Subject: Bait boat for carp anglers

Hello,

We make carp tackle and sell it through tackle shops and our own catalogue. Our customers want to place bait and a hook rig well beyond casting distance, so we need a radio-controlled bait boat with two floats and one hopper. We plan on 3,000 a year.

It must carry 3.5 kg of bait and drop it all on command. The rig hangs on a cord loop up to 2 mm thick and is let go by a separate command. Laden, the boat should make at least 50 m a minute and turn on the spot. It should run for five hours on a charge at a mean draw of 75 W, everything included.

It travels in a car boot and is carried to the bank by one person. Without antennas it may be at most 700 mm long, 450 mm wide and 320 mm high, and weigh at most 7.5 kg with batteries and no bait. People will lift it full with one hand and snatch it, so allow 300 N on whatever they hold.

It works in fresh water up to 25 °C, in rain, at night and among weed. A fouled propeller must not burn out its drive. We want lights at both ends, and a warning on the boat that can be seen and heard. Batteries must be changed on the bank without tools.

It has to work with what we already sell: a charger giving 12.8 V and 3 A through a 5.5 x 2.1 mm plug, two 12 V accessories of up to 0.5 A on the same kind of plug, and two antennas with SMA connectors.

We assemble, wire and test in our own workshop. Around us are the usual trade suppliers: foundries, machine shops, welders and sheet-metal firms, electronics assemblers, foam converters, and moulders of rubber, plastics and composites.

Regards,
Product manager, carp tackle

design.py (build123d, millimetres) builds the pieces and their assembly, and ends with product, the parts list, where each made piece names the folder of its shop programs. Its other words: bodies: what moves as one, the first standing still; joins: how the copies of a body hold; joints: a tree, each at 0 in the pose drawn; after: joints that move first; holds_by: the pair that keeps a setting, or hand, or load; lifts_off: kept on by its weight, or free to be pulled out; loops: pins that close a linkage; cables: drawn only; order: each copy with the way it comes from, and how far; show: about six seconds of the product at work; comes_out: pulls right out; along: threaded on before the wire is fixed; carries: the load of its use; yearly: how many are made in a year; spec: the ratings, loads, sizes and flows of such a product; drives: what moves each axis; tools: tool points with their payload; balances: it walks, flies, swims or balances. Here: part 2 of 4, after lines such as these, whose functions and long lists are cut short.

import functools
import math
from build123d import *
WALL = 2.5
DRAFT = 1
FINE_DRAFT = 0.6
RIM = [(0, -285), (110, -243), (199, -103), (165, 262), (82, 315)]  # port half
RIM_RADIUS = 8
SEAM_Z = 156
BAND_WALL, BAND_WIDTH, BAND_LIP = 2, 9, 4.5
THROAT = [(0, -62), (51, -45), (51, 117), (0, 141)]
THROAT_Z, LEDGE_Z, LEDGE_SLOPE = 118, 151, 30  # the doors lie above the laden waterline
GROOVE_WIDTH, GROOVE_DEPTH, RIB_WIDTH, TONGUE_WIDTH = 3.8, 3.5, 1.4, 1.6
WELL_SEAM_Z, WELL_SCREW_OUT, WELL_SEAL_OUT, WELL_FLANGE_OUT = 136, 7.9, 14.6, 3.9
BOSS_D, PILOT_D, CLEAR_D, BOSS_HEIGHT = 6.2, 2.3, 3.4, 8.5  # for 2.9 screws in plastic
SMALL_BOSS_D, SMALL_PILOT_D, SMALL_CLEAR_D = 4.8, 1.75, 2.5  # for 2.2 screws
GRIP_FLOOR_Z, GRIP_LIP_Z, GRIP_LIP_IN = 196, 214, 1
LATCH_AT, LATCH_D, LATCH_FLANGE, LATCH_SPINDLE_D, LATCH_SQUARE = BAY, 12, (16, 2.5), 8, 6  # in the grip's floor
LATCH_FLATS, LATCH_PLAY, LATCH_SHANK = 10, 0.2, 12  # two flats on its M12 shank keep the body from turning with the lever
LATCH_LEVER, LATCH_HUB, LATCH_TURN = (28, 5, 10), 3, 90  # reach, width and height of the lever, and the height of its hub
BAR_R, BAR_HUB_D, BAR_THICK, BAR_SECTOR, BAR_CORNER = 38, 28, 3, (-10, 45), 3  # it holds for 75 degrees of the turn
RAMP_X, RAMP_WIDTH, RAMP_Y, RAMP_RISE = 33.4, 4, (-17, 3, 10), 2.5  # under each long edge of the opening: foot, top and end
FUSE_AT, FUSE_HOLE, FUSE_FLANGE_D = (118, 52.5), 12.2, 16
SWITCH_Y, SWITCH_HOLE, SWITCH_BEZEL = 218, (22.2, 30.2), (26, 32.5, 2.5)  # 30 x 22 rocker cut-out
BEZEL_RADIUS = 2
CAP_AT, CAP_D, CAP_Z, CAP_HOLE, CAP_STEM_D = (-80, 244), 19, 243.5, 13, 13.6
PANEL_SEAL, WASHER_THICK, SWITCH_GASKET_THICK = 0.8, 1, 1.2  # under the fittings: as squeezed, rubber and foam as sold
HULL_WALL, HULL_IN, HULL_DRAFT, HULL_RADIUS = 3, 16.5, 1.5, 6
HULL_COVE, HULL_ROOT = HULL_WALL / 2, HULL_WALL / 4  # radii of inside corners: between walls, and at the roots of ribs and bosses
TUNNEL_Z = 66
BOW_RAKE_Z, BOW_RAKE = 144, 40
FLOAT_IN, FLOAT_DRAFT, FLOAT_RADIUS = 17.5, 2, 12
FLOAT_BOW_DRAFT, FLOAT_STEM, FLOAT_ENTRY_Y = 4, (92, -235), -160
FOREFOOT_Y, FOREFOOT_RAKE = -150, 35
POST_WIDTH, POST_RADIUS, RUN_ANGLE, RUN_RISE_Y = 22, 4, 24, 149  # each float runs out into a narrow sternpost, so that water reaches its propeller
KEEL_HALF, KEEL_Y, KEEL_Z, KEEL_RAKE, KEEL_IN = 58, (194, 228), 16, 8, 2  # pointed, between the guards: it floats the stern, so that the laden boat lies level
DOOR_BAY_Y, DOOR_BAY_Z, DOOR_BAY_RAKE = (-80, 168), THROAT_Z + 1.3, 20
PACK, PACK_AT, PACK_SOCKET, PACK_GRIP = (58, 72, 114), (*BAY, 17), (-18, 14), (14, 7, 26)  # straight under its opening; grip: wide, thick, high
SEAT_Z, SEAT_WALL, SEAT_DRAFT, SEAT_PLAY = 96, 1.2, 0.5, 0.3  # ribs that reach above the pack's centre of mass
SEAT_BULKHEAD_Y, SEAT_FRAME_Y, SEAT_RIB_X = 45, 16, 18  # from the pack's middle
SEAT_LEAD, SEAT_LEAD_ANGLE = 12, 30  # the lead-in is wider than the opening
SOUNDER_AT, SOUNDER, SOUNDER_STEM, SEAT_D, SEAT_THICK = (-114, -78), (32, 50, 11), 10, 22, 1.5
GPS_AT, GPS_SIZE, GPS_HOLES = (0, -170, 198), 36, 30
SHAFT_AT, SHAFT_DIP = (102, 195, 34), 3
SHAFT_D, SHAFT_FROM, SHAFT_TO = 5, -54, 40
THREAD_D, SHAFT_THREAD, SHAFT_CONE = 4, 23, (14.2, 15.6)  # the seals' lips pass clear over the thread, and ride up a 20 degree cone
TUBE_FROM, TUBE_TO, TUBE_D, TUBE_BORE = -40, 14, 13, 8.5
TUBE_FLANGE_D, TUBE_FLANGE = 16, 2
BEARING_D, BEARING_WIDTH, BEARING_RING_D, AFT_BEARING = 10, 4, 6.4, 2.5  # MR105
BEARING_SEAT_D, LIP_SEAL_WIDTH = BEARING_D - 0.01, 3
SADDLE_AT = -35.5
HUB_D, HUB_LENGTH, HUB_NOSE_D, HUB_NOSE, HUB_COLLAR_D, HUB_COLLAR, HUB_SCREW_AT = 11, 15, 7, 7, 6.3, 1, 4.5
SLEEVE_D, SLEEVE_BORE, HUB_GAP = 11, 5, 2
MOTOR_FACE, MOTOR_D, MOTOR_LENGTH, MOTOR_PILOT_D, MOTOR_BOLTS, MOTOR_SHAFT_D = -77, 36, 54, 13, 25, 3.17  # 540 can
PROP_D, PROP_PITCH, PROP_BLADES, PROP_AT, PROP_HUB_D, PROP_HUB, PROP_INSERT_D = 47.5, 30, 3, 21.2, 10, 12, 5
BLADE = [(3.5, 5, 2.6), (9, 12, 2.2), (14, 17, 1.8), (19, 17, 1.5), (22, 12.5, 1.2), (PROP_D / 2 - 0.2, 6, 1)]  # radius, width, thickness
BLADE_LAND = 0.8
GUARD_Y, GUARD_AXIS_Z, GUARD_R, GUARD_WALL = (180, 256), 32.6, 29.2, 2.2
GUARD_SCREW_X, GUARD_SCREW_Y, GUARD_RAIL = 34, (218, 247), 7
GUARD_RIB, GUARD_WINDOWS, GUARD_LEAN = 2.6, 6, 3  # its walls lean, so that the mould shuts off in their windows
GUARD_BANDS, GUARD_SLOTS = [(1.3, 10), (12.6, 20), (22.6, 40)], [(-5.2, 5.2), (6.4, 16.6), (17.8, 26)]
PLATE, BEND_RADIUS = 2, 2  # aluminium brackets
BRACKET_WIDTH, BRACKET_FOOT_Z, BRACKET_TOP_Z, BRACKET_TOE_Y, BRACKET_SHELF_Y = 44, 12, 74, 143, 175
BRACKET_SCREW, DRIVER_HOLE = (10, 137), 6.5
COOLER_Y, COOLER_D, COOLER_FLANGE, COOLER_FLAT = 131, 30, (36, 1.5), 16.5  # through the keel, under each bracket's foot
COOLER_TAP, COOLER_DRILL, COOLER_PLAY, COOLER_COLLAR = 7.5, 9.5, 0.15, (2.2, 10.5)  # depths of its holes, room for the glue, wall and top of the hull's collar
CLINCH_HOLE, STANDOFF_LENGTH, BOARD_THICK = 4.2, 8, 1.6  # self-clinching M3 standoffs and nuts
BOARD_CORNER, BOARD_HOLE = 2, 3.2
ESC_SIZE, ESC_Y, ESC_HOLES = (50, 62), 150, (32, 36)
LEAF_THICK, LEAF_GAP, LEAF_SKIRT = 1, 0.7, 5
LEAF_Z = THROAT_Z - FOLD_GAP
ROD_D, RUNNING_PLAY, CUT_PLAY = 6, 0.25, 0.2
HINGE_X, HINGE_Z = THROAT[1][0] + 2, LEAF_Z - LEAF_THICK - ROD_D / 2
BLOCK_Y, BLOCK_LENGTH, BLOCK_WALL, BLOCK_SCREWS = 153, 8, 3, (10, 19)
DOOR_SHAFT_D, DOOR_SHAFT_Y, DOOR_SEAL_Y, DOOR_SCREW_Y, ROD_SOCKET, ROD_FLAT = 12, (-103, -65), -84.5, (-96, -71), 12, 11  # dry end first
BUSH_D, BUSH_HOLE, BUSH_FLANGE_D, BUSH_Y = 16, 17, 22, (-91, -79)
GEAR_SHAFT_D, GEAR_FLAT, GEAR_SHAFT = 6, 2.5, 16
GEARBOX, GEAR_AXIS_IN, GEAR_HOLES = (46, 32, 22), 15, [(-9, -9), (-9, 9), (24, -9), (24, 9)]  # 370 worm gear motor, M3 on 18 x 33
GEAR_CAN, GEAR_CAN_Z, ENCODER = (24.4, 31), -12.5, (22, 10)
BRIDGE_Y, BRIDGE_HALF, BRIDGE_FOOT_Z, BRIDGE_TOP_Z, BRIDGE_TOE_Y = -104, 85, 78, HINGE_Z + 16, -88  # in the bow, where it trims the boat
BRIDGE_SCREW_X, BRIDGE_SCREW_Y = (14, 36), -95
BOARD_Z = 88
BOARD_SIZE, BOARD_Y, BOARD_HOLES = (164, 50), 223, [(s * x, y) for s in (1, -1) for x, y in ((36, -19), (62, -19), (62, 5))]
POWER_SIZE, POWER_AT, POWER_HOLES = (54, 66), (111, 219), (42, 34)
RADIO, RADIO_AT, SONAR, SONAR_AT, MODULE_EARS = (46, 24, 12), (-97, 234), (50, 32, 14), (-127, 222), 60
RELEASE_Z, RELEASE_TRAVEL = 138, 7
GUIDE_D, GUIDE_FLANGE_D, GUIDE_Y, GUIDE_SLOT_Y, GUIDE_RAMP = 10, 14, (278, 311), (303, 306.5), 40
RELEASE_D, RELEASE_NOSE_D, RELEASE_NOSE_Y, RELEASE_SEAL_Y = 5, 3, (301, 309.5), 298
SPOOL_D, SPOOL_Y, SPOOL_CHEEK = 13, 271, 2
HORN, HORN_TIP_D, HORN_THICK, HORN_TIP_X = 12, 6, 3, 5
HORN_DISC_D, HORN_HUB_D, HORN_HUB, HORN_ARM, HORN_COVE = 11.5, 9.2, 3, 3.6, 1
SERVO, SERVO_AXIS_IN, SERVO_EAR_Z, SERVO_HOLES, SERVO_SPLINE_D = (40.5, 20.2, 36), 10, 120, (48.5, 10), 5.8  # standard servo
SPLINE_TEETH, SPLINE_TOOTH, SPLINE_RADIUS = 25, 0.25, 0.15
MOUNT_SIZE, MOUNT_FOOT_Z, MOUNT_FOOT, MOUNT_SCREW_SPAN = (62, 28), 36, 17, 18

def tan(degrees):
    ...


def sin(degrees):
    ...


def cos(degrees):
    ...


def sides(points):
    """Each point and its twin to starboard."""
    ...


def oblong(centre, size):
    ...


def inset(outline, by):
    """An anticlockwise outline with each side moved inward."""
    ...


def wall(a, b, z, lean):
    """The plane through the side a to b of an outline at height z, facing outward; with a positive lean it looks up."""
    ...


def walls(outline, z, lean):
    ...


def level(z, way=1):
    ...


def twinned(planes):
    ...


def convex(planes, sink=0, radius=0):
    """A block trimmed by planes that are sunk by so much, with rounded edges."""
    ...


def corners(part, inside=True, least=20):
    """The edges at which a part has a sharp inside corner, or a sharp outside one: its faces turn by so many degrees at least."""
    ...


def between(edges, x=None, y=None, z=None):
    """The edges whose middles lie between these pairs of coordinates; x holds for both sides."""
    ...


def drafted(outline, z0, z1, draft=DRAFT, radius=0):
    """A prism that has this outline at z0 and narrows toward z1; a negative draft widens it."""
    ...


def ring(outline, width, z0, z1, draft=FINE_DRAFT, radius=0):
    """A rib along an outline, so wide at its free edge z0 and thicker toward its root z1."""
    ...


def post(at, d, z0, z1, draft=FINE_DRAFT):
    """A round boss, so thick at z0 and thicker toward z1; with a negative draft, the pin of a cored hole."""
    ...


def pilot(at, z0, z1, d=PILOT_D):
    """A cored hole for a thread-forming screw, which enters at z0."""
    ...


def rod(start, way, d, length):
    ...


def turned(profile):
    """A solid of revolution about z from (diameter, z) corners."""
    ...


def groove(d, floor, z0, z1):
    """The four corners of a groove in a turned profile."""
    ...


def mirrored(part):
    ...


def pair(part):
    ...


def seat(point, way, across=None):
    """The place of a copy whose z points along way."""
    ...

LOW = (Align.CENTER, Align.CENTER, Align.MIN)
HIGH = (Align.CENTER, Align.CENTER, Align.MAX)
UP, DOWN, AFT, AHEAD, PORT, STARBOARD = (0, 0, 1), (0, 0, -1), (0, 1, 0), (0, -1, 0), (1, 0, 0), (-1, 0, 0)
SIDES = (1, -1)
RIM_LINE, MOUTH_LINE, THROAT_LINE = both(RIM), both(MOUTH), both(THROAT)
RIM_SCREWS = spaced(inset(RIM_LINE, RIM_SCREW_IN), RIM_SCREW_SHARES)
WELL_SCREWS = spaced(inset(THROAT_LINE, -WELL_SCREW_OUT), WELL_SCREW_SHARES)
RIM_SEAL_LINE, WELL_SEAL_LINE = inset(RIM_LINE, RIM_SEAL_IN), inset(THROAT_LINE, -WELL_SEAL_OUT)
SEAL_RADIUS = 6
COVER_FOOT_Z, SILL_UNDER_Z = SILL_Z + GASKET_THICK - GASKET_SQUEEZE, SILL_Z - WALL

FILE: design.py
def make_round_cap():
    """A hollow plug whose stem is squeezed in its hole and whose bead catches under the deck."""
    with BuildPart() as cap:
        add(turned([(0, 0.6), (CAP_HOLE - 4, 0.6), (CAP_HOLE - 3.6, -5), (CAP_HOLE - 0.6, -5), (CAP_STEM_D + 1, -WALL - 0.6), (CAP_STEM_D + 1, -WALL),
                    (CAP_STEM_D, -WALL), (CAP_STEM_D, 0), (CAP_D, 0), (CAP_D, 2.6), (0, 2.6)]))
        fillet(cap.edges().sort_by(Axis.Z)[-1], 1.8)
    return cap.part


def make_dust_plug():
    with BuildPart() as plug:
        add(turned([(0, 1.5), (2.2, 1.5), (2.2, -4), (5.2, -4), (5.9, -3), (5.9, 0), (9, 0), (8.5, 4), (0, 4)]))
        add(drafted(oblong((0, 0), (5, 2.6)), 4, 11, 4, 1))
    return plug.part


# ================================================================ hull: all of it
SHAFT_PLANE = Plane(SHAFT_AT, x_dir=PORT, z_dir=(0, cos(SHAFT_DIP), -sin(SHAFT_DIP)))
TRUNK_LINE = inset(WELL_SEAL_LINE, HULL_WALL - GROOVE_WIDTH / 2 - RIB_WIDTH)
TRUNK_Z = WELL_SEAM_Z - HULL_WALL
TUNNEL_SIDE = wall(*TRUNK_LINE[1:3], TRUNK_Z, DRAFT)
STERN_WALL = wall(*inset(RIM_LINE, HULL_IN)[4:6], SEAM_Z - HULL_WALL, -HULL_DRAFT)
RELEASE_WALL_Y = STERN_WALL.origin.Y - (SEAM_Z - HULL_WALL - RELEASE_Z) * tan(HULL_DRAFT)
BAY_FRONT = wall((0, DOOR_BAY_Y[0]), (1, DOOR_BAY_Y[0]), TRUNK_Z, DRAFT)
BAY_FRONT_Y = DOOR_BAY_Y[0] - (TRUNK_Z - HINGE_Z) * tan(DRAFT)
BUSH_FLANGE_Y, BUSH_PAD = round(BAY_FRONT_Y - HULL_WALL - 0.3, 1), (24, 12, 24)  # width, and height above and below the shaft
BLOCK_SCREW_AT = sides([(HINGE_X - x, BLOCK_Y) for x in BLOCK_SCREWS])
GUARD_SCREWS = sides([(SHAFT_AT[0] + s * GUARD_SCREW_X, y) for s in (1, -1) for y in GUARD_SCREW_Y])
BRACKET_SCREWS = sides([(SHAFT_AT[0] + s * BRACKET_SCREW[0], BRACKET_SCREW[1]) for s in (1, -1)])
BRIDGE_SCREWS = sides([(x, BRIDGE_SCREW_Y) for x in BRIDGE_SCREW_X])
BOARD_SCREWS = [*[(x, BOARD_Y + y) for x, y in BOARD_HOLES], *oblong(POWER_AT, POWER_HOLES)]
MODULE_SCREWS = [(x, y + s * MODULE_EARS / 2) for x, y in (RADIO_AT, SONAR_AT) for s in SIDES]
HORN_ANGLE = math.degrees(math.asin(RELEASE_TRAVEL / 2 / HORN))
SERVO_AT = (HORN + HORN_TIP_X, SPOOL_Y - RELEASE_TRAVEL / 2)
SERVO_MIDDLE = (SERVO_AT[0] - SERVO_AXIS_IN + SERVO[0] / 2, SERVO_AT[1])
MOUNT_LEG_X = SERVO_MIDDLE[0] - MOUNT_SIZE[0] / 2 - 4
MOUNT_SCREWS = [(MOUNT_LEG_X - MOUNT_FOOT + 6, SERVO_AT[1] + s * MOUNT_SCREW_SPAN / 2) for s in (1, -1)]
COOLERS = sides([(SHAFT_AT[0], COOLER_Y)])
HULL_BOSSES = [(*at, z) for row, z in ((BRIDGE_SCREWS, BRIDGE_FOOT_Z), (MOUNT_SCREWS, MOUNT_FOOT_Z), (BOARD_SCREWS + MODULE_SCREWS, BOARD_Z)) for at in row]
FOOT_RIBS = [(x, BRIDGE_Y + BEND_RADIUS, BRIDGE_TOE_Y + 1, BRIDGE_FOOT_Z) for x, _ in BRIDGE_SCREWS]  # x, from y, to y and top: they keep the bridge from rocking
WET_BOSSES = [*[(at, DOOR_BAY_Z) for at in BLOCK_SCREW_AT], *[(at, TUNNEL_Z) for at in GUARD_SCREWS]]


def on_shaft(along, side=1):
    """The place of a copy on a propeller shaft, with its z pointing aft."""
    at = SHAFT_PLANE.offset(along).origin
    return seat((side * at.X, at.Y, at.Z), SHAFT_PLANE.z_dir, PORT)


def sounder_recess(grow=0):
    with BuildPart() as recess:
        with BuildSketch(Plane((*SOUNDER_AT, -1))):
            SlotOverall(SOUNDER[1] + 1.5 + 2 * grow, SOUNDER[0] + 1.5 + 2 * grow, rotation=90)
        extrude(amount=1 + SOUNDER[2] + SEAT_THICK + grow, taper=DRAFT)
    return recess.part


@functools.cache
def hull_body(sink=0):
    """All that lies inside the hull's outer face, or inside a face sunk into its wall."""
    under_flange, top = SEAM_Z - HULL_WALL, level(SEAM_Z + 30)
    line, float_line = inset(RIM_LINE, HULL_IN), inset(RIM_LINE, FLOAT_IN)
    bow = inset(line, (under_flange - BOW_RAKE_Z) * tan(HULL_DRAFT))
    middle = [*walls(line, under_flange, -HULL_DRAFT), *twinned([wall(*bow[:2], BOW_RAKE_Z, -BOW_RAKE)]), level(TUNNEL_Z, -1), top]
    inboard = Plane(TUNNEL_SIDE.origin, z_dir=-TUNNEL_SIDE.z_dir)
    one_float = [
        inboard,
        wall((TRUNK_LINE[1][0], FLOAT_ENTRY_Y), FLOAT_STEM, TUNNEL_Z, -FLOAT_DRAFT),
        wall(*float_line[:2], under_flange, -FLOAT_BOW_DRAFT),
        wall(*float_line[1:3], under_flange, -FLOAT_BOW_DRAFT),
        wall(*float_line[2:4], under_flange, -FLOAT_DRAFT),
        wall((0, FOREFOOT_Y), (1, FOREFOOT_Y), 0, -FOREFOOT_RAKE),
        wall((1, RIM[3][1]), (0, RIM[3][1]), 0, -FLOAT_DRAFT),
        level(0, -1),
        top,
    ]
    (x, y, z), half, spread = SHAFT_AT, POST_WIDTH / 2, tan(RUN_ANGLE)
    run = [
        wall((x + half + spread, y - 1), (x + half, y), z, -FLOAT_DRAFT),
        wall((x - half, y), (x - half - spread, y - 1), z, -FLOAT_DRAFT),
        wall((1, RUN_RISE_Y), (0, RUN_RISE_Y), 0, RUN_ANGLE - 90),
        SHAFT_PLANE,
    ]
    keel_sides = [wall((0, KEEL_Y[0]), (KEEL_HALF, KEEL_Y[1]), TUNNEL_Z, -KEEL_RAKE), wall((KEEL_HALF, 0), (KEEL_HALF, 1), TUNNEL_Z, -FLOAT_DRAFT)]
    keel = [*twinned(keel_sides), STERN_WALL.offset(-KEEL_IN), level(KEEL_Z, -1), level(TUNNEL_Z + 3 * HULL_RADIUS)]
    tunnel = [*twinned([TUNNEL_SIDE]), BAY_FRONT]
    door_bay = [*tunnel, wall((1, DOOR_BAY_Y[1]), (0, DOOR_BAY_Y[1]), DOOR_BAY_Z, DOOR_BAY_RAKE), level(DOOR_BAY_Z)]
    with BuildPart() as body:
        add([convex(planes, sink, HULL_RADIUS - sink) for planes in (middle, keel)])
        add(pair(convex([*one_float, run[0]], sink, FLOAT_RADIUS - sink) & convex(run, sink, POST_RADIUS - sink)))
        split(bisect_by=level(under_flange + sink + 0.5), keep=Keep.BOTTOM)
        # From below: the door bay, and the trunk round the hopper's throat
        add(convex([*door_bay, level(TUNNEL_Z, -1)], -sink), mode=Mode.SUBTRACT)
        add(convex([*tunnel, *walls(TRUNK_LINE, TRUNK_Z, DRAFT)[2:4], level(TRUNK_Z), level(DOOR_BAY_Z - 1, -1)], -sink), mode=Mode.SUBTRACT)
        add(sounder_recess(sink), mode=Mode.SUBTRACT)
        # Corners between walls: half a wall's radius inside, and one wall more outside
        if sink == HULL_WALL:  # the aft end of the door bay, and its foot
            fillet(between(corners(body.part), y=(THROAT[3][1], KEEL_Y[0]), z=(BOARD_Z, DOOR_BAY_Z + sink + 1)), HULL_COVE + sink)
            fillet(between(corners(body.part, inside=False, least=60), y=(THROAT[3][1], KEEL_Y[0]), z=(TUNNEL_Z, BOARD_Z)), HULL_COVE)
        fillet(between(corners(body.part, inside=False, least=60), y=(FOREFOOT_Y, TRUNK_LINE[3][1]), z=(-1, TRUNK_Z)), HULL_COVE + HULL_WALL - sink)
        fillet(between(corners(body.part), z=(-1, TRUNK_Z + 1)), HULL_COVE + sink)  # the trunk's top stays square: it carries the seal's groove
    return body.part


def cooler_flange(grow=0):
    """Its flat looks aft, and sets the cooling plug's holes in line with the bracket."""
    return Rot(0, 0, 90) * flatted(COOLER_FLANGE[0] + 2 * grow, COOLER_FLAT + grow, 0, COOLER_FLANGE[1])


def hull_bottom_holes():
    """Holes that open into the water: blind ones for the hinge blocks and the weed guards, and the seats of the cooling plugs."""
    cooler_seat = cooler_flange(COOLER_PLAY) + post((0, 0), COOLER_D + 2 * COOLER_PLAY, 0, BRACKET_FOOT_Z, -0.5)
    return [*[pilot(at, z, z + BOSS_HEIGHT) for at, z in WET_BOSSES], *[Pos(*at) * cooler_seat for at in COOLERS]]


def cooler_collar():
    """Stepped, over the flange and round the body of a cooling plug."""
    with BuildPart() as collar:
        for d, top in ((COOLER_FLANGE[0], COOLER_FLANGE[1] + HULL_WALL), (COOLER_D, COOLER_COLLAR[1])):
            add(post((0, 0), d + 2 * COOLER_COLLAR[0], top, HULL_WALL - 1))
        fillet(corners(collar.part), HULL_ROOT)
    return collar.part


def seat_ribs():
    """Two bulkheads, and between them crossed ribs that lead the port pack in, guide it and bear it."""
    x, y, _ = PACK_AT
    across = [oblong((x, y + s * off), (2 * PACK[0], SEAT_WALL)) for off in (SEAT_BULKHEAD_Y, SEAT_FRAME_Y) for s in SIDES]
    along = [oblong((x + s * SEAT_RIB_X, y), (SEAT_WALL, 2 * SEAT_BULKHEAD_Y - SEAT_WALL)) for s in SIDES]
    with BuildPart() as ribs:
        add([drafted(line, SEAT_Z, 1, -SEAT_DRAFT) for line in across + along])
    return ribs.part


def pack_room():
    room = inset(oblong(PACK_AT[:2], PACK), -SEAT_PLAY)
    return drafted(room, PACK_AT[2], SEAT_Z, -SEAT_DRAFT) + drafted(room, SEAT_Z - SEAT_LEAD, SEAT_Z, -SEAT_LEAD_ANGLE)


def seal_groove(line, z):
    """Two ribs with the groove between them."""
    with BuildPart() as ribs:
        add(ring(line, GROOVE_WIDTH + 2 * RIB_WIDTH - 0.2, z + GROOVE_DEPTH, z, DRAFT, SEAL_RADIUS))
        add(ring(line, GROOVE_WIDTH, z, z + GROOVE_DEPTH, DRAFT, SEAL_RADIUS), mode=Mode.SUBTRACT)
    return ribs.part


@functools.cache
def make_hull_moulding():
    within = hull_body(HULL_WALL / 2)
    saddle = SHAFT_PLANE.offset(SADDLE_AT).origin
    with BuildPart() as hull:
        add(hull_body())
        add(drafted(inset(RIM_LINE, BAND_WALL), SEAM_Z - HULL_WALL, SEAM_Z, 0, RIM_RADIUS - BAND_WALL))
        fillet(corners(hull.part), HULL_COVE)
        add(hull_body(HULL_WALL), mode=Mode.SUBTRACT)
        # Seats for the packs
        add(pair(seat_ribs() & within))
        fillet(between(corners(hull.part), y=(-SEAT_BULKHEAD_Y - HULL_WALL, SEAT_BULKHEAD_Y + HULL_WALL)), HULL_ROOT)
        # A saddle under the inner end of each stern tube, and closed bosses for what hangs in the water
        add(pair(drafted(oblong((saddle.X, saddle.Y), (TUBE_D + 12, RIB_WIDTH)), saddle.Z - 1, 1, -FINE_DRAFT) & within))
        add([post(at, BOSS_D, z + BOSS_HEIGHT + 2, z + 1) for at, z in WET_BOSSES])
        # Bosses and ribs for what stands inside
        add([post(at, BOSS_D, at[2], 1) & within for at in HULL_BOSSES])
        add([drafted(oblong((x, (y0 + y1) / 2), (RIB_WIDTH, y1 - y0)), top, 1, -FINE_DRAFT) & within for x, y0, y1, top in FOOT_RIBS])
        fillet(corners(hull.part, least=60), HULL_ROOT)
        add([Pos(*at) * cooler_collar() for at in COOLERS])
        add(pair(pack_room()), mode=Mode.SUBTRACT)
        add(pair(rod(SHAFT_PLANE.offset(SADDLE_AT - 5).origin, SHAFT_PLANE.z_dir, TUBE_D + 0.1, 10)), mode=Mode.SUBTRACT)
        add([pilot(at, at[2], 1) & hull_body(HULL_WALL) for at in HULL_BOSSES], mode=Mode.SUBTRACT)
        # A pad square to each door shaft, for its bush's flange; it runs out into the drafted wall
        add(pair(drafted(oblong((HINGE_X, BUSH_FLANGE_Y + 1), (BUSH_PAD[0], 2)), HINGE_Z + BUSH_PAD[1], HINGE_Z - BUSH_PAD[2], 0)))
        add(drafted(inset(THROAT_LINE, -WELL_FLANGE_OUT), TRUNK_Z, WELL_SEAM_Z, 0), mode=Mode.SUBTRACT)
        add([seal_groove(RIM_SEAL_LINE, SEAM_Z), seal_groove(WELL_SEAL_LINE, WELL_SEAM_Z)])
        add([post(at, CLEAR_D, SEAM_Z - HULL_WALL, SEAM_Z, 0) for at in RIM_SCREWS], mode=Mode.SUBTRACT)
        add([post(at, CLEAR_D, TRUNK_Z, WELL_SEAM_Z, 0) for at in WELL_SCREWS], mode=Mode.SUBTRACT)
        add(hull_bottom_holes(), mode=Mode.SUBTRACT)
        add(post(SOUNDER_AT, SOUNDER_STEM + 0.4, SOUNDER[2], SOUNDER[2] + 6, 0), mode=Mode.SUBTRACT)
    return hull.part


HULL_DRILLINGS = [  # where the drill meets the hull, its way and its size
    *[(tuple(on_shaft(0, side).position), tuple(-SHAFT_PLANE.z_dir), TUBE_D + 0.1) for side in (1, -1)],
    *[((side * HINGE_X, BAY_FRONT_Y, HINGE_Z), AHEAD, BUSH_HOLE) for side in (1, -1)],
    ((0, RELEASE_WALL_Y, RELEASE_Z), AHEAD, GUIDE_D + 0.1),
]


def make_hull():
    with BuildPart() as hull:
        add(make_hull_moulding())
        add([rod(Vector(at) - Vector(way), way, d, HULL_WALL + 2) for at, way, d in HULL_DRILLINGS], mode=Mode.SUBTRACT)
    return hull.part


# ================================================================ folded sheet
def folded(path, thick, radius, plane, width):
    """A strip whose middle line follows path in the plane, with true bends."""
    points = [Vector(p) for p in path]
    ways = [(b - a).normalized() for a, b in zip(points, points[1:])]
    left, right, bends = [], [], []
    for point, u, v in zip(points, [ways[0], *ways], [*ways, ways[-1]]):
        shift = Vector(-u.Y - v.Y, u.X + v.X) * (thick / 2 / (1 + u.dot(v)))
        left.append(point + shift)
        right.append(point - shift)
        if turn := u.cross(v).Z:
            bends += [(point + shift, radius + thick * (turn < 0)), (point - shift, radius + thick * (turn > 0))]
    with BuildPart() as strip:
        with BuildSketch(plane) as section:
            Polygon(*right, *reversed(left), align=None)
            for corner, r in bends:
                fillet(section.vertices().sort_by_distance(corner)[0], r)
        extrude(amount=width / 2, both=True)
    return strip.part


def lengthwise(x):
    """The plane whose coordinates are y and z."""
    return Plane.YZ.offset(x)


def crosswise(y):
    """The plane whose coordinates are x and z."""
    return Plane.XZ.offset(-y)


# ================================================================ propulsion: all of it
CLIP_GROOVE = AFT_BEARING + BEARING_WIDTH
MOTOR_HUB_AT = TUBE_FROM - 2 * HUB_LENGTH - HUB_GAP
SLEEVE_LENGTH = 2 * HUB_NOSE + HUB_GAP - 1
ESC_SCREWS = oblong((0, ESC_Y), ESC_HOLES)
ESC_Z = BRACKET_TOP_Z - PLATE + STANDOFF_LENGTH
LEAD_IN, END_CHAMFER, FLANGE_THICK = 0.3, 0.5, 2
CLIP_SLOT = (3.2, 0.65)  # DIN 6799 3.2
HUB_NOSE_CHAMFER, MOTOR_HUB_BORE = 0.6, round(MOTOR_SHAFT_D, 1)


def make_stern_tube():
    """Both ends are bored for an MR105 bearing; the aft one also takes two lip seals."""
    c, d, bore = LEAD_IN, TUBE_D, BEARING_SEAT_D
    with BuildPart() as tube:
        add(turned([
            (bore + 2 * c, TUBE_FROM), (d - 2 * c, TUBE_FROM), (d, TUBE_FROM + c), (d, 0), (TUBE_FLANGE_D, 0), (TUBE_FLANGE_D, TUBE_FLANGE), (d, TUBE_FLANGE),
            (d, TUBE_TO - c), (d - 2 * c, TUBE_TO), (bore + 2 * c, TUBE_TO), (bore, TUBE_TO - c), (bore, AFT_BEARING),
            (TUBE_BORE, AFT_BEARING), (TUBE_BORE, TUBE_FROM + BEARING_WIDTH), (bore, TUBE_FROM + BEARING_WIDTH), (bore, TUBE_FROM + c),
        ]))
    return tube.part


def make_propeller_shaft():
    """Stepped down to M4 at the aft end; a groove for the clip that takes the thrust."""
    d, c = SHAFT_D, END_CHAMFER
    with BuildPart() as shaft:
        add(turned([(0, SHAFT_FROM), (d - 2 * c, SHAFT_FROM), (d, SHAFT_FROM + c), *groove(d, CLIP_SLOT[0], CLIP_GROOVE, CLIP_GROOVE + CLIP_SLOT[1]),
                    (d, SHAFT_CONE[0]), (THREAD_D, SHAFT_CONE[1]), (THREAD_D, SHAFT_TO - c), (THREAD_D - 2 * c, SHAFT_TO), (0, SHAFT_TO)]))
    return shaft.part


def coupling_hub(bore):
    """The collar bears on a bearing's inner ring; the knurled nose drives the sleeve."""
    c, shoulder = LEAD_IN, HUB_LENGTH - HUB_NOSE
    with BuildPart() as hub:
        add(turned([(bore + 2 * c, 0), (HUB_COLLAR_D, 0), (HUB_COLLAR_D, HUB_COLLAR), (HUB_D, HUB_COLLAR), (HUB_D, shoulder), (HUB_NOSE_D, shoulder),
                    (HUB_NOSE_D, HUB_LENGTH - HUB_NOSE_CHAMFER), (HUB_NOSE_D - 2 * HUB_NOSE_CHAMFER, HUB_LENGTH), (bore, HUB_LENGTH), (bore, c)]))
        add(rod((0, 0, HUB_SCREW_AT), PORT, 3, HUB_D), mode=Mode.SUBTRACT)  # M3
    return hub.part


def make_shaft_hub():
    return coupling_hub(SHAFT_D)


def make_motor_hub():
    return coupling_hub(MOTOR_HUB_BORE)


def make_coupling_sleeve():
    """Hose 5 x 11, which holds 0.33 N m on the knurls; it is drawn unstretched"""
    with BuildPart() as sleeve:
        Cylinder(SLEEVE_D / 2, SLEEVE_LENGTH)
        Hole(SLEEVE_BORE / 2)
    return sleeve.part


def blade_chord(radius, width):
    """Half the chord of a blade's section, across and along the shaft."""
    return Vector(width / 2, width / 2 * PROP_PITCH / (2 * math.pi * radius))


def make_propeller_port():
    """Right-handed, with a constant pitch."""
    with BuildPart() as blade:
        for radius, width, thick in BLADE:
            edge, land = blade_chord(radius, width), Vector(0, BLADE_LAND / 2)
            with BuildSketch(Plane.YZ.offset(radius)):
                with BuildLine():
                    ThreePointArc(-edge + land, (0, thick / 2), edge + land)
                    Line(edge + land, edge - land)
                    ThreePointArc(edge - land, (0, -thick / 2), -edge - land)
                    Line(-edge - land, -edge + land)
                make_face()
        loft()
    with BuildPart() as propeller:
        add([post((0, 0), PROP_HUB_D, end, 0, 0.5) for end in (-PROP_HUB / 2, PROP_HUB / 2)])
        with PolarLocations(0, PROP_BLADES):
            add(blade.part)
        Hole(PROP_INSERT_D / 2)
    return propeller.part


def make_propeller_starboard():
    return mirrored(make_propeller_port())


def guard_body(sink=0, front=GUARD_Y[0], front_lean=FINE_DRAFT):
    """A round-bottomed basket under the hull, open at the top and round the run of the float."""
    r = GUARD_R - sink
    with BuildPart() as body:
        with BuildSketch(crosswise(GUARD_Y[0] - 10)):
            with BuildLine():
                arc = CenterArc((0, GUARD_AXIS_Z), r, 180 + GUARD_LEAN, 180 - 2 * GUARD_LEAN)
                top = arc @ 1 + (arc % 1) * ((TUNNEL_Z - (arc @ 1).Y) / cos(GUARD_LEAN))
                Polyline(arc @ 1, top, (-top.X, top.Y), arc @ 0)
            make_face()
        extrude(amount=-(GUARD_Y[1] - GUARD_Y[0] + 15))
        split(bisect_by=wall((1, GUARD_Y[1]), (0, GUARD_Y[1]), TUNNEL_Z, -GUARD_LEAN).offset(-sink), keep=Keep.BOTTOM)
        split(bisect_by=wall((0, front), (1, front), TUNNEL_Z, -front_lean), keep=Keep.BOTTOM)
    return body.part

def make_weed_guard():
    top, last_rib = TUNNEL_Z - GUARD_RAIL, GUARD_Y[1] - GUARD_WALL - 3 * GUARD_RIB
    step = (last_rib - GUARD_Y[0] - 0.5) / GUARD_WINDOWS
    windows = [((x0, x1), (GUARD_Y[0] + 0.5 + k * step + GUARD_RIB, GUARD_Y[0] + 0.5 + (k + 1) * step)) for k in range(GUARD_WINDOWS) for x0, x1 in GUARD_BANDS]
    windows += [(band, (last_rib + GUARD_RIB, GUARD_Y[1] + 5)) for band in GUARD_SLOTS]
    ears = sides([(GUARD_SCREW_X, y) for y in GUARD_SCREW_Y])
    with BuildPart() as guard:
        add(guard_body())
        with BuildSketch(Plane.XY.offset(TUNNEL_Z)):
            with Locations(*[(0, y) for y in GUARD_SCREW_Y]):
                SlotCenterToCenter(2 * GUARD_SCREW_X, 9)
        extrude(amount=-WALL)
        add(guard_body(GUARD_WALL), mode=Mode.SUBTRACT)
        for (x0, x1), (y0, y1) in windows:
            add(pair(drafted([(x0, y0), (x1, y0), (x1, y1), (x0, y1)], 0, top, FINE_DRAFT))[:1 + (x0 > 0)], mode=Mode.SUBTRACT)
        add([post(at, CLEAR_D, TUNNEL_Z - WALL, TUNNEL_Z, 0) for at in ears], mode=Mode.SUBTRACT)
    return guard.part


def bracket_path():
    web = SHAFT_PLANE.offset(MOTOR_FACE + PLATE / 2).origin
    low, high = BRACKET_FOOT_Z + PLATE / 2, BRACKET_TOP_Z - PLATE / 2
    return [(BRACKET_TOE_Y, low), *[(web.Y + (z - web.Z) * tan(SHAFT_DIP), z) for z in (low, high)], (BRACKET_SHELF_Y, high)]


def make_motor_bracket():
    """The web takes the pilot and the two M3 screws of a 540 motor; the shelf roofs the coupling, and carries the speed controller."""
    face = SHAFT_PLANE.offset(MOTOR_FACE - 1).origin
    with BuildPart() as bracket:
        add(folded(bracket_path(), PLATE, BEND_RADIUS, lengthwise(0), BRACKET_WIDTH))
        for x, d in ((0, MOTOR_PILOT_D + 0.2), (MOTOR_BOLTS / 2, CLEAR_D), (-MOTOR_BOLTS / 2, CLEAR_D)):
            add(rod((x, face.Y, face.Z), SHAFT_PLANE.z_dir, d, PLATE + 2), mode=Mode.SUBTRACT)
        add([post(at, CLEAR_D, BRACKET_FOOT_Z, BRACKET_FOOT_Z + PLATE, 0) for at in sides([BRACKET_SCREW])], mode=Mode.SUBTRACT)
        add([post(at, CLINCH_HOLE, BRACKET_TOP_Z - PLATE, BRACKET_TOP_Z, 0) for at in ESC_SCREWS], mode=Mode.SUBTRACT)
        add([post(at, DRIVER_HOLE, BRACKET_TOP_Z - PLATE, BRACKET_TOP_Z, 0) for at in sides([BRACKET_SCREW])], mode=Mode.SUBTRACT)
    return bracket.part


COOLER_HOLES = sides([(BRACKET_SCREW[0], BRACKET_SCREW[1] - COOLER_Y, BRACKET_FOOT_Z)])


def make_cooling_plug():
    """Bonded through the keel, it bears the motor bracket and passes the motor's heat to the water. Two blind M3 holes."""
    top, point = BRACKET_FOOT_Z, BRACKET_FOOT_Z - COOLER_DRILL
    tapped = turned([(0, top), (3, top), (3, top - COOLER_TAP), (2.5, top - COOLER_TAP), (2.5, point + 1.25 * tan(31)), (0, point)])
    with BuildPart() as plug:
        Cylinder(COOLER_D / 2, top, align=LOW)
        chamfer(plug.edges().sort_by(Axis.Z)[-1], END_CHAMFER)
        add(cooler_flange())
        with Locations(*[at[:2] for at in COOLER_HOLES]):
            add(tapped, mode=Mode.SUBTRACT)
    return plug.part


def bare_board(size, holes):
    with BuildPart() as board:
        with BuildSketch():
            RectangleRounded(*size, BOARD_CORNER)
            with Locations(*holes):
                Circle(BOARD_HOLE / 2, mode=Mode.SUBTRACT)
        extrude(amount=BOARD_THICK)
    return board.part


def make_speed_controller():
    return bare_board(ESC_SIZE, oblong((0, 0), ESC_HOLES))


def make_power_board():
    return bare_board(POWER_SIZE, oblong((0, 0), POWER_HOLES))


def make_control_board():
    return bare_board(BOARD_SIZE, BOARD_HOLES)


# ================================================================ hopper doors
ROD_Y = (DOOR_SHAFT_Y[1] - ROD_SOCKET + 1, BLOCK_Y + BLOCK_LENGTH / 2)
ROD_END_D, DOOR_JOURNAL_D, SET_SCREW_D = GEAR_SHAFT_D - 0.05, DOOR_SHAFT_D - 0.06, 4
DOOR_SEAL_SLOT = (9.5, DOOR_SEAL_Y - 1, DOOR_SEAL_Y + 1)  # O-ring 9.5 x 1.5
GEAR_FACE_Y = BRIDGE_Y - PLATE
SOCKET_FLOORS = (GEAR_FACE_Y + GEAR_SHAFT + 1, DOOR_SHAFT_Y[1] - ROD_SOCKET)
GEAR_SCREWS = sides([(HINGE_X + x, HINGE_Z + z) for x, z in GEAR_HOLES])


def leaf_path():
    x, z = HINGE_X + ROD_D / 2 + LEAF_THICK / 2, LEAF_Z - LEAF_THICK / 2
    return [(LEAF_GAP, z), (x, z), (x, HINGE_Z - LEAF_SKIRT)]


def make_door_leaf_port():
    """It lies level here; shut, its free edge is drawn up against the throat. Its outer edge is folded down over the rod."""
    front, fore, aft, back = inset(THROAT_LINE, -WALL)[:4]
    plan = [front, (THROAT[1][0] - 3, fore[1]), (HINGE_X + 10, fore[1]), (HINGE_X + 10, aft[1]), (THROAT[2][0] - 3, aft[1]), back]
    with BuildPart() as leaf:
        add(folded(leaf_path(), LEAF_THICK, ROD_D / 2, crosswise(0), 400))
        add(drafted(plan, 0, LEDGE_Z, 0), mode=Mode.INTERSECT)
    return leaf.part


def make_door_leaf_starboard():
    return mirrored(make_door_leaf_port())


def make_door_rod():
    """z is the boat's y. Its forward end has a flat for the set screw of the door shaft"""
    (front, aft), c = ROD_Y, END_CHAMFER
    with BuildPart() as shaft:
        add(turned([(0, front), (ROD_END_D - 2 * c, front), (ROD_END_D, front + c), (ROD_END_D, front + ROD_SOCKET), (ROD_D, front + ROD_SOCKET),
                    (ROD_D, aft - c), (ROD_D - 2 * c, aft), (0, aft)]))
        with Locations((GEAR_FLAT, 0, front)):
            Box(ROD_D, 2 * ROD_D, ROD_FLAT, align=(Align.MIN, Align.CENTER, Align.MIN), mode=Mode.SUBTRACT)
    return shaft.part


def make_hinge_block():
    """A plain bearing on a foot, with the rod's axis along y through the origin"""
    r, top = ROD_D / 2 + BLOCK_WALL, DOOR_BAY_Z - HINGE_Z
    toe = -BLOCK_SCREWS[1] - 4.5
    with BuildPart() as block:
        with BuildSketch(crosswise(0)):
            with BuildLine():
                arc = CenterArc((0, 0), r, 180 + DRAFT, 180 - 2 * DRAFT)
                lean = top * tan(DRAFT)
                Polyline(arc @ 1, (r + lean, top), (toe, top), (toe, top - BLOCK_WALL), (-r - lean / 2, top - BLOCK_WALL), arc @ 0)
            make_face()
        extrude(amount=BLOCK_LENGTH, both=True)
        add(drafted(oblong((0, 0), (80, BLOCK_LENGTH)), top, -r - 1, FINE_DRAFT), mode=Mode.INTERSECT)
        add(rod((0, -BLOCK_LENGTH, 0), AFT, ROD_D + RUNNING_PLAY, 2 * BLOCK_LENGTH), mode=Mode.SUBTRACT)
        add([post((-x, 0), CLEAR_D, top - BLOCK_WALL, top, 0) for x in BLOCK_SCREWS], mode=Mode.SUBTRACT)
    return block.part


def make_door_shaft():
    """z is the boat's y. A socket in each end, for the gear motor and for the door's rod, and an O-ring groove between them"""
    d, bore, c, (dry, wet), floors = DOOR_JOURNAL_D, GEAR_SHAFT_D, LEAD_IN, DOOR_SHAFT_Y, SOCKET_FLOORS
    point = bore / 2 * tan(20)
    with BuildPart() as shaft:
        add(turned([
            (0, floors[0] + point), (bore, floors[0]), (bore, dry + c), (bore + 2 * c, dry), (d - 2 * END_CHAMFER, dry), (d, dry + END_CHAMFER), *groove(d, *DOOR_SEAL_SLOT),
            (d, wet - END_CHAMFER), (d - 2 * END_CHAMFER, wet), (bore + 2 * c, wet), (bore, wet - c), (bore, floors[1]), (0, floors[1] - point),
        ]))
        add([rod((0, 0, y), PORT, SET_SCREW_D, d) for y in DOOR_SCREW_Y], mode=Mode.SUBTRACT)  # M4
    return shaft.part


def make_door_bush():
    """z is the boat's y. It goes in on its shaft and is bonded in a wide hole, so that it sets in line with the gear motor"""
    c, (dry, wet), d, back = END_CHAMFER, BUSH_Y, DOOR_SHAFT_D, BUSH_FLANGE_Y - FLANGE_THICK
    with BuildPart() as bush:
        add(turned([(d, dry + c), (d + 2 * c, dry), (BUSH_D, dry), (BUSH_D, back), (BUSH_FLANGE_D, back), (BUSH_FLANGE_D, BUSH_FLANGE_Y),
                    (BUSH_D, BUSH_FLANGE_Y), (BUSH_D, wet - c), (BUSH_D - 2 * c, wet), (d, wet)]))
    return bush.part


def flatted(d, flat, z0, z1):
    """A round with a flat toward +x."""
    with BuildPart() as body:
        add(post((0, 0), d, z0, z1, 0))
        split(bisect_by=Plane.YZ.offset(flat), keep=Keep.BOTTOM)
    return body.part


def bridge_path():
    y, low = BRIDGE_Y - PLATE / 2, BRIDGE_FOOT_Z + PLATE / 2
    return [(BRIDGE_TOE_Y, low), (y, low), (y, BRIDGE_TOP_Z)]


def make_drive_bridge():
    """An angle that carries both gear motors"""
    holes = [*[(at, CLEAR_D) for at in GEAR_SCREWS], *[(at, GEAR_SHAFT_D + 3) for at in sides([(HINGE_X, HINGE_Z)])]]
    with BuildPart() as bridge:
        add(folded(bridge_path(), PLATE, BEND_RADIUS, lengthwise(0), 2 * BRIDGE_HALF))
        add([rod((x, BRIDGE_Y, z), AHEAD, d, PLATE) for (x, z), d in holes], mode=Mode.SUBTRACT)
        add([post(at, CLEAR_D, BRIDGE_FOOT_Z, BRIDGE_FOOT_Z + PLATE, 0) for at in BRIDGE_SCREWS], mode=Mode.SUBTRACT)
    return bridge.part


# ================================================================ rig release: all of it
GUIDE_FLANGE_Y = round(RELEASE_WALL_Y + GUIDE_FLANGE_D / 2 * tan(HULL_DRAFT) + 0.05, 1)
SERVO_SCREWS = oblong(SERVO_MIDDLE, SERVO_HOLES)
SERVO_TOP_Z, HORN_Z = SERVO_EAR_Z + 13, RELEASE_Z - HORN_THICK / 2
HORN_TIP = (SERVO_AT[0] - HORN * cos(HORN_ANGLE), SPOOL_Y, RELEASE_Z)
GUIDE_FLOOR_Y, GUIDE_NOSE_BORE = RELEASE_NOSE_Y[0] + 0.3, RELEASE_NOSE_D + 0.2
GUIDE_SLOT_DEPTH, GUIDE_RAMP_DEPTH = 8.8, 7.8  # room for 2 mm cord above the pin; the ramp starts short of the slot's floor, where the pin's tip reaches it
RELEASE_JOURNAL_D = RELEASE_D - 0.06
RELEASE_SEAL_SLOT = (3.3, RELEASE_SEAL_Y - 0.7, RELEASE_SEAL_Y + 0.7)  # O-ring 3.3 x 1, greased, squeezed 15%
SPOOL_SLOT = (RELEASE_NOSE_D, SPOOL_Y - HORN_TIP_D / 2 - 0.2, SPOOL_Y + HORN_TIP_D / 2 + 0.2)


def make_release_guide():
    """z is the boat's y. The rig's loop hangs on the pin in the slot, which opens toward +y; its aft cheek is a ramp, off which the line draws the loop."""
    (dry, wet), c, back = GUIDE_Y, END_CHAMFER, GUIDE_FLANGE_Y + FLANGE_THICK
    with BuildPart() as guide:
        add(turned([(RELEASE_D + 2 * c, dry), (GUIDE_D - 2 * c, dry), (GUIDE_D, dry + c), (GUIDE_D, GUIDE_FLANGE_Y), (GUIDE_FLANGE_D, GUIDE_FLANGE_Y),
                    (GUIDE_FLANGE_D, back), (GUIDE_D, back), (GUIDE_D, wet - c), (GUIDE_D - 2 * c, wet), (GUIDE_NOSE_BORE, wet),
                    (GUIDE_NOSE_BORE, GUIDE_FLOOR_Y), (RELEASE_D, GUIDE_FLOOR_Y), (RELEASE_D, dry + c)]))
        floor, head, (front, ramp) = GUIDE_D / 2 - GUIDE_SLOT_DEPTH, GUIDE_D / 2 - GUIDE_RAMP_DEPTH, GUIDE_SLOT_Y
        with BuildSketch(Plane.YZ):
            Polygon((floor, front), (head + GUIDE_D, front), (head + GUIDE_D, ramp + GUIDE_D / tan(GUIDE_RAMP)), (head, ramp), (floor, ramp), align=None)
        extrude(amount=GUIDE_D, both=True, mode=Mode.SUBTRACT)
    return guide.part


def make_release_pin():
    """z is the boat's y. The horn's tip works between the two cheeks."""
    d, c, (shoulder, tip) = RELEASE_JOURNAL_D, END_CHAMFER, RELEASE_NOSE_Y
    back, front = SPOOL_SLOT[1] - SPOOL_CHEEK, SPOOL_SLOT[2] + SPOOL_CHEEK
    with BuildPart() as pin:
        add(turned([(0, back), (SPOOL_D, back), *groove(SPOOL_D, *SPOOL_SLOT), (SPOOL_D, front), (d, front), *groove(d, *RELEASE_SEAL_SLOT),
                    (d, shoulder - LEAD_IN), (d - 2 * LEAD_IN, shoulder), (RELEASE_NOSE_D, shoulder), (RELEASE_NOSE_D, tip - c), (RELEASE_NOSE_D - 2 * c, tip), (0, tip)]))
    return pin.part


def spline(z0, z1):
    """The 25-tooth serration of a standard servo, rounded at tip and root."""
    teeth = [Vector(SERVO_SPLINE_D / 2 - k % 2 * SPLINE_TOOTH, 0).rotate(Axis.Z, k * 180 / SPLINE_TEETH) for k in range(2 * SPLINE_TEETH)]
    return drafted([(p.X, p.Y) for p in teeth], z0, z1, 0, SPLINE_RADIUS)


def make_release_horn():
    with BuildPart() as horn:
        with BuildSketch():
            Circle(HORN_DISC_D / 2)
            with Locations((HORN, 0)):
                Circle(HORN_TIP_D / 2)
            with Locations((HORN / 2, 0)):
                Rectangle(HORN, HORN_ARM)
        extrude(amount=HORN_THICK)
        add(post((0, 0), HORN_HUB_D, -HORN_HUB, 0, 0))
        fillet(corners(horn.part), HORN_COVE)
        add([spline(-HORN_HUB, 0), post((0, 0), CLEAR_D, 0, HORN_THICK, 0)], mode=Mode.SUBTRACT)
    return horn.part


def mount_path():
    low, high = MOUNT_FOOT_Z + PLATE / 2, SERVO_EAR_Z - PLATE / 2
    return [(MOUNT_LEG_X - MOUNT_FOOT, low), (MOUNT_LEG_X, low), (MOUNT_LEG_X, high), (SERVO_MIDDLE[0] + MOUNT_SIZE[0] / 2, high)]


def make_servo_mount():
    with BuildPart() as mount:
        add(folded(mount_path(), PLATE, BEND_RADIUS, crosswise(SERVO_AT[1]), MOUNT_SIZE[1]))
        add(drafted(inset(oblong(SERVO_MIDDLE, SERVO), -0.3), SERVO_EAR_Z - PLATE, SERVO_EAR_Z, 0), mode=Mode.SUBTRACT)
        add([post(at, CLEAR_D, SERVO_EAR_Z - PLATE, SERVO_EAR_Z, 0) for at in SERVO_SCREWS], mode=Mode.SUBTRACT)
        add([post(at, CLEAR_D, MOUNT_FOOT_Z, MOUNT_FOOT_Z + PLATE, 0) for at in MOUNT_SCREWS], mode=Mode.SUBTRACT)
    return mount.part


# ================================================================ bought parts
def pan_screw(d, length, head_d, head, point=0):
    """Cross-recessed; the head bears on z = 0."""
    tip = [(d / 5, -length), (d, point - length)] if point else [(0.76 * d, -length), (d, 0.12 * d - length)]
    with BuildPart() as screw:
        add(turned([(0, -length), *tip, (d, 0), (head_d, 0), (head_d, 0.5 * head), (0.85 * head_d, 0.8 * head), (0.6 * head_d, head), (0, head)]))
        with BuildSketch(Plane.XY.offset(head)):
            Rectangle(0.5 * head_d, 0.22 * d)
            Rectangle(0.22 * d, 0.5 * head_d)
        extrude(amount=-0.55 * head, mode=Mode.SUBTRACT)
    return screw.part


def tapping_screw(d, length):
    return pan_screw(d, length, 1.9 * d, 0.83 * d, 0.8 * d)


def machine_screw(d, length):
    return pan_screw(d, length, {3: 5.6, 4: 8}[d], 0.8 * d)


def set_screw(d, length):
    with BuildPart() as screw:
        add(turned([(0, -length), (d - 0.7, -length), (d, 0.35 - length), (d, 0), (0, 0)]))
        with BuildSketch():
            RegularPolygon(d / 4, 6, major_radius=False)
        extrude(amount=-1.5, mode=Mode.SUBTRACT)
    return screw.part


def nut(d, flats, height, collar=0):
    with BuildPart() as body:
        with BuildSketch():
            RegularPolygon(flats / 2, 6, major_radius=False)
        extrude(amount=height)
        if collar:
            add(post((0, 0), flats - 0.4, height, height + collar, -15))
        Hole(d / 2)
    return body.part


def bush(outer, inner, z0, z1):
    return turned([(inner, z0), (outer, z0), (outer, z1), (inner, z1)])


def o_ring(bore, cord):
    with BuildPart() as seal:
        Torus((bore + cord) / 2, cord / 2)
    return seal.part


def e_clip(groove, outer, thick):
    """It opens toward +x."""
    with BuildPart() as clip:
        with BuildSketch():
            Circle(outer / 2)
            Circle(groove / 2, mode=Mode.SUBTRACT)
            Polygon((0, -0.4 * groove), (outer, -0.55 * groove), (outer, 0.55 * groove), (0, 0.4 * groove), align=None, mode=Mode.SUBTRACT)
        extrude(amount=thick)
    return clip.part


def make_bearing_outer_ring():
    w, bore, land = BEARING_WIDTH, BEARING_RING_D + 0.1, BEARING_D - 1.6
    return turned([(land, 0), (BEARING_D, 0), (BEARING_D, w), (land, w), (land, w - 0.3), (bore, w - 0.3), (bore, 0.3), (land, 0.3)])


def make_lip_seal():
    w, case, lip = LIP_SEAL_WIDTH, BEARING_D - 1.6, SHAFT_D + 1.4
    return turned([(SHAFT_D + 0.6, 0), (BEARING_D, 0), (BEARING_D, w), (case, w), (case, 1), (lip, 1), (lip, w - 0.4), (SHAFT_D + 0.6, w - 0.4), (SHAFT_D, w - 1), (SHAFT_D + 0.6, 1)])


def make_motor_can():
    """The face is z = 0; the magnets line the can."""
    bore, back = MOTOR_SHAFT_D + 0.1, -MOTOR_LENGTH
    with BuildPart() as can:
        add(turned([(bore, 4), (MOTOR_PILOT_D, 4), (MOTOR_PILOT_D, 0), (MOTOR_D - 2, 0), (MOTOR_D, -1), (MOTOR_D, back), (MOTOR_PILOT_D, back), (MOTOR_PILOT_D, back - 4),
                    (bore, back - 4), (bore, back + 3), (24, back + 3), (24, -7), (bore, -7)]))
        add([post(at, 3, 0, -6, 0) for at in sides([(MOTOR_BOLTS / 2, 0)])], mode=Mode.SUBTRACT)
        with Locations(*sides([(14, 0, back)])):
            Box(0.6, 4.8, 6, align=HIGH)
    return can.part


def make_motor_rotor():
    d, back = MOTOR_SHAFT_D, -MOTOR_LENGTH
    return turned([(0, 17), (d, 17), (d, -9), (23, -9), (23, back + 14), (8, back + 14), (8, back + 4), (d, back + 4), (d, back - 4), (0, back - 4)])


def make_gear_motor():
    """The mounting face is z = 0; the motor lies along x, with the encoder and its six-pole socket on its end."""
    length, width, depth = GEARBOX
    with BuildPart() as case:
        with BuildSketch():
            with Locations((length / 2 - GEAR_AXIS_IN, 0)):
                RectangleRounded(length, width, 3)
        extrude(amount=-depth)
        add(rod((length - GEAR_AXIS_IN, 0, GEAR_CAN_Z), PORT, *GEAR_CAN))
        add(rod((length - GEAR_AXIS_IN + GEAR_CAN[1], 0, GEAR_CAN_Z), PORT, *ENCODER))
        add([post(at, 3, 0, -7, 0) for at in GEAR_HOLES] + [post((0, 0), GEAR_SHAFT_D + 0.1, 0, 2 - depth, 0)], mode=Mode.SUBTRACT)
    return case.part


def make_gear_output():
    with BuildPart() as shaft:
        add(post((0, 0), GEAR_SHAFT_D, 2.1 - GEARBOX[2], PLATE, 0))
        add(flatted(GEAR_SHAFT_D, GEAR_FLAT, PLATE, GEAR_SHAFT))
    return shaft.part


def make_servo():
    with BuildPart() as case:
        add(drafted(oblong(SERVO_MIDDLE, SERVO), SERVO_TOP_Z - 1.5 - SERVO[2], SERVO_TOP_Z - 1.5, 0, 1.5))
        add(drafted(oblong(SERVO_MIDDLE, (SERVO_HOLES[0] + 7, SERVO[1] - 2)), SERVO_EAR_Z, SERVO_EAR_Z + 2.5, 0, 1.5))
        add(post(SERVO_AT, 13, SERVO_TOP_Z - 2, SERVO_TOP_Z, 0))
        add([post(at, CLEAR_D, SERVO_EAR_Z, SERVO_TOP_Z, 0) for at in SERVO_SCREWS], mode=Mode.SUBTRACT)
        add(post(SERVO_AT, SERVO_SPLINE_D + 0.1, SERVO_TOP_Z - 12, SERVO_TOP_Z, 0), mode=Mode.SUBTRACT)
    return case.part


def make_servo_output():
    low = SERVO_TOP_Z - HORN_Z - 11.9
    with BuildPart() as shaft:
        add([post((0, 0), SERVO_SPLINE_D, low, -3.2, 0), spline(-4, 0)])
        add(post((0, 0), 3, 0, -7, 0), mode=Mode.SUBTRACT)
    return shaft.part


def module(size):
    """A boxed unit with two ears; it lies on z = 0."""
    with BuildPart() as box:
        Box(*size, align=LOW)
        fillet(box.edges().filter_by(Axis.Z), 2)
        with BuildSketch():
            SlotCenterToCenter(MODULE_EARS, 9)
            with GridLocations(MODULE_EARS, 0, 2, 1):
                Circle(CLEAR_D / 2, mode=Mode.SUBTRACT)
        extrude(amount=2)
    return box.part


def make_satellite_receiver():
    """Patch antenna above, shield and plug below; z = 0 is the board's upper face."""
    with BuildPart() as unit:
        Box(GPS_SIZE, GPS_SIZE, BOARD_THICK, align=HIGH)
        Box(24, 24, 4, align=LOW)
        with Locations((0, -3, -BOARD_THICK)):
            Box(22, 17, 2.5, align=HIGH)
        with Locations((0, GPS_SIZE / 2 - 3, -BOARD_THICK)):
            Box(12, 6, 4.5, align=HIGH)
        with GridLocations(GPS_HOLES, GPS_HOLES, 2, 2):
            Hole(SMALL_CLEAR_D / 2)
    return unit.part


def make_transducer():
    with BuildPart() as puck:
        with BuildSketch():
            SlotOverall(SOUNDER[1], SOUNDER[0], rotation=90)
        extrude(amount=-SOUNDER[2] + 0.5)
        fillet(puck.edges().group_by(Axis.Z)[0], 2)
        Cylinder(SOUNDER_STEM / 2, 14, align=LOW)
    return puck.part


PLUG = (8.2, 15.6, 8)  # XT60


def make_battery_pack():
    """Eighteen 18650 cells of 3.5 Ah in shrink sleeve, under a moulded cap with a carrying grip and an XT60 socket."""
    wide, thick, high = PACK_GRIP
    with BuildPart() as pack:
        Box(*PACK, align=LOW)
        fillet(pack.edges().filter_by(Axis.Y), 5)
        with BuildSketch(Plane.YZ):
            with Locations((0, PACK[2])):
                RectangleRounded(PACK[1], 2 * high, thick + 3)
                RectangleRounded(PACK[1] - 2 * thick, 2 * (high - thick), 3, mode=Mode.SUBTRACT)
        extrude(amount=wide / 2, both=True)
        with Locations((*PACK_SOCKET, PACK[2])):
            Box(*PLUG, align=LOW)
            Box(PLUG[0] - 2, PLUG[1] - 2, PLUG[2], align=LOW, mode=Mode.SUBTRACT)
    return pack.part


def make_battery_plug():
    with BuildPart() as plug:
        Box(PLUG[0] - 1.96, PLUG[1] - 1.96, PLUG[2] - 0.5, align=HIGH)
        Box(*PLUG, align=LOW)
    return plug.part


LATCH_Z, LATCH_BAR_Z = GRIP_FLOOR_Z + PANEL_SEAL, SILL_UNDER_Z - RAMP_RISE - BAR_THICK


def make_latch_body():
    """z = 0 is the face of its flange."""
    (flange_d, flange), bore = LATCH_FLANGE, LATCH_SPINDLE_D + 0.1
    with BuildPart() as body:
        with BuildSketch():
            Circle(LATCH_D / 2)
            Rectangle(LATCH_FLATS, 2 * LATCH_D, mode=Mode.INTERSECT)
            Circle(bore / 2, mode=Mode.SUBTRACT)
        extrude(amount=-LATCH_SHANK)
        add(turned([(bore, 0), (flange_d, 0), (flange_d, flange - 1), (flange_d - 2, flange), (bore, flange)]))
    return body.part


def make_latch_knob():
    """The lever, which points inboard when locked and leaves the grip's lip to the fingers, and the spindle with a square for the bar."""
    top, shoulder, square = LATCH_FLANGE[1] + 0.05, LATCH_BAR_Z + BAR_THICK - LATCH_Z, BAR_THICK - 0.2
    reach, wide, high = LATCH_LEVER
    with BuildPart() as knob:
        with BuildSketch(Plane.XZ) as side:
            Polygon((0, top), (0, top + LATCH_HUB), (-LATCH_D / 2, top + LATCH_HUB), (-reach / 2, top + high), (-reach, top + high), (-reach, top), align=None)
            fillet(side.vertices().filter_by(lambda corner: corner.X < -LATCH_D), 2)
        extrude(amount=wide / 2, both=True)
        add([post((0, 0), LATCH_D, top, top + LATCH_HUB, 0), post((0, 0), LATCH_SPINDLE_D, shoulder, top, 0)])
        add(drafted(oblong((0, 0), (LATCH_SQUARE, LATCH_SQUARE)), shoulder, shoulder - square, 0, 1))
        add(post((0, 0), 4, shoulder - square, shoulder + 8, 0), mode=Mode.SUBTRACT)
    return knob.part


def make_fuse_holder():
    return turned([(0, 9), (12, 9), (12.5, 3), (FUSE_FLANGE_D, 3), (FUSE_FLANGE_D, 0), (12, 0), (12, -11), (10, -11), (10, -30), (3, -30), (3, -36), (0, -36)])


JACK_HEAD, SOCKET_DEPTH = 4.5, 14


def make_socket():
    return turned([(0, JACK_HEAD - 1.5), (2, JACK_HEAD - 1.5), (2, -4), (5.7, -4), (5.7, JACK_HEAD), (9.4, JACK_HEAD), (10, JACK_HEAD - 0.4), (10, 0),
                   (8, 0), (8, -9), (6.5, -9), (6.5, -SOCKET_DEPTH), (0, -SOCKET_DEPTH)])


def make_antenna_socket():
    """z = 0 is the face of its flange."""
    with BuildPart() as socket:
        add(turned([(0, 12), (4.6, 12), (4.6, 14), (5.4, 14), (5.4, 12.4), (6.35, 12), (6.35, 0), (4, 0), (4, -10), (0, -10)]))
        with BuildSketch():
            RegularPolygon(4, 6, major_radius=False)
        extrude(amount=-2.5)
    return socket.part


ROCKER, ROCKER_PIVOT_Z, ROCKER_TILT = (19.5, 25), 1, 10
SWITCH_DEPTH, SWITCH_TAB, SWITCH_TABS = 18, 8, 12


def make_switch_body():
    w, length = SWITCH_HOLE[0] - 0.2, SWITCH_HOLE[1] - 0.2
    with BuildPart() as body:
        Box(*SWITCH_BEZEL, align=LOW)
        fillet(body.edges().filter_by(Axis.Z), BEZEL_RADIUS)
        chamfer(body.edges().group_by(Axis.Z)[-1], 1)
        Box(w, length, SWITCH_DEPTH, align=HIGH)
        with BuildSketch(Plane.YZ):
            Polygon((-length / 2 - 0.6, -WALL - PANEL_SEAL), (-length / 2, -9), (length / 2, -9), (length / 2 + 0.6, -WALL - PANEL_SEAL), align=None)
        extrude(amount=4, both=True)
        with Locations((0, 0, -SWITCH_DEPTH)):
            with GridLocations(0, SWITCH_TABS, 1, 2):
                Box(6.3, 0.8, SWITCH_TAB, align=HIGH)
        with Locations((0, 0, -5)):
            Box(ROCKER[0] + 0.2, ROCKER[1] + 2, 10, align=LOW, mode=Mode.SUBTRACT)
    return body.part


def make_switch_rocker():
    """Drawn about its pivot."""
    half = ROCKER[1] / 2
    with BuildPart() as rocker:
        with BuildSketch(Plane.YZ):
            with BuildLine():
                ThreePointArc((-half, 4.5), (0, 3), (half, 4.5))
                Polyline((half, 4.5), (half, -2.5), (-half, -2.5), (-half, 4.5))
            make_face()
        extrude(amount=ROCKER[0] / 2, both=True)
    return rocker.part


def make_lamp(flange_d=5.8):
    """5 mm LED."""
    with BuildPart() as lamp:
        Cylinder(flange_d / 2, 1, align=LOW)
        Cylinder(2.5, 6.1, align=LOW)
        with Locations((0, 0, 6.1)):
            Sphere(2.5)
        Box(3, 0.5, 4, align=HIGH)
    return lamp.part
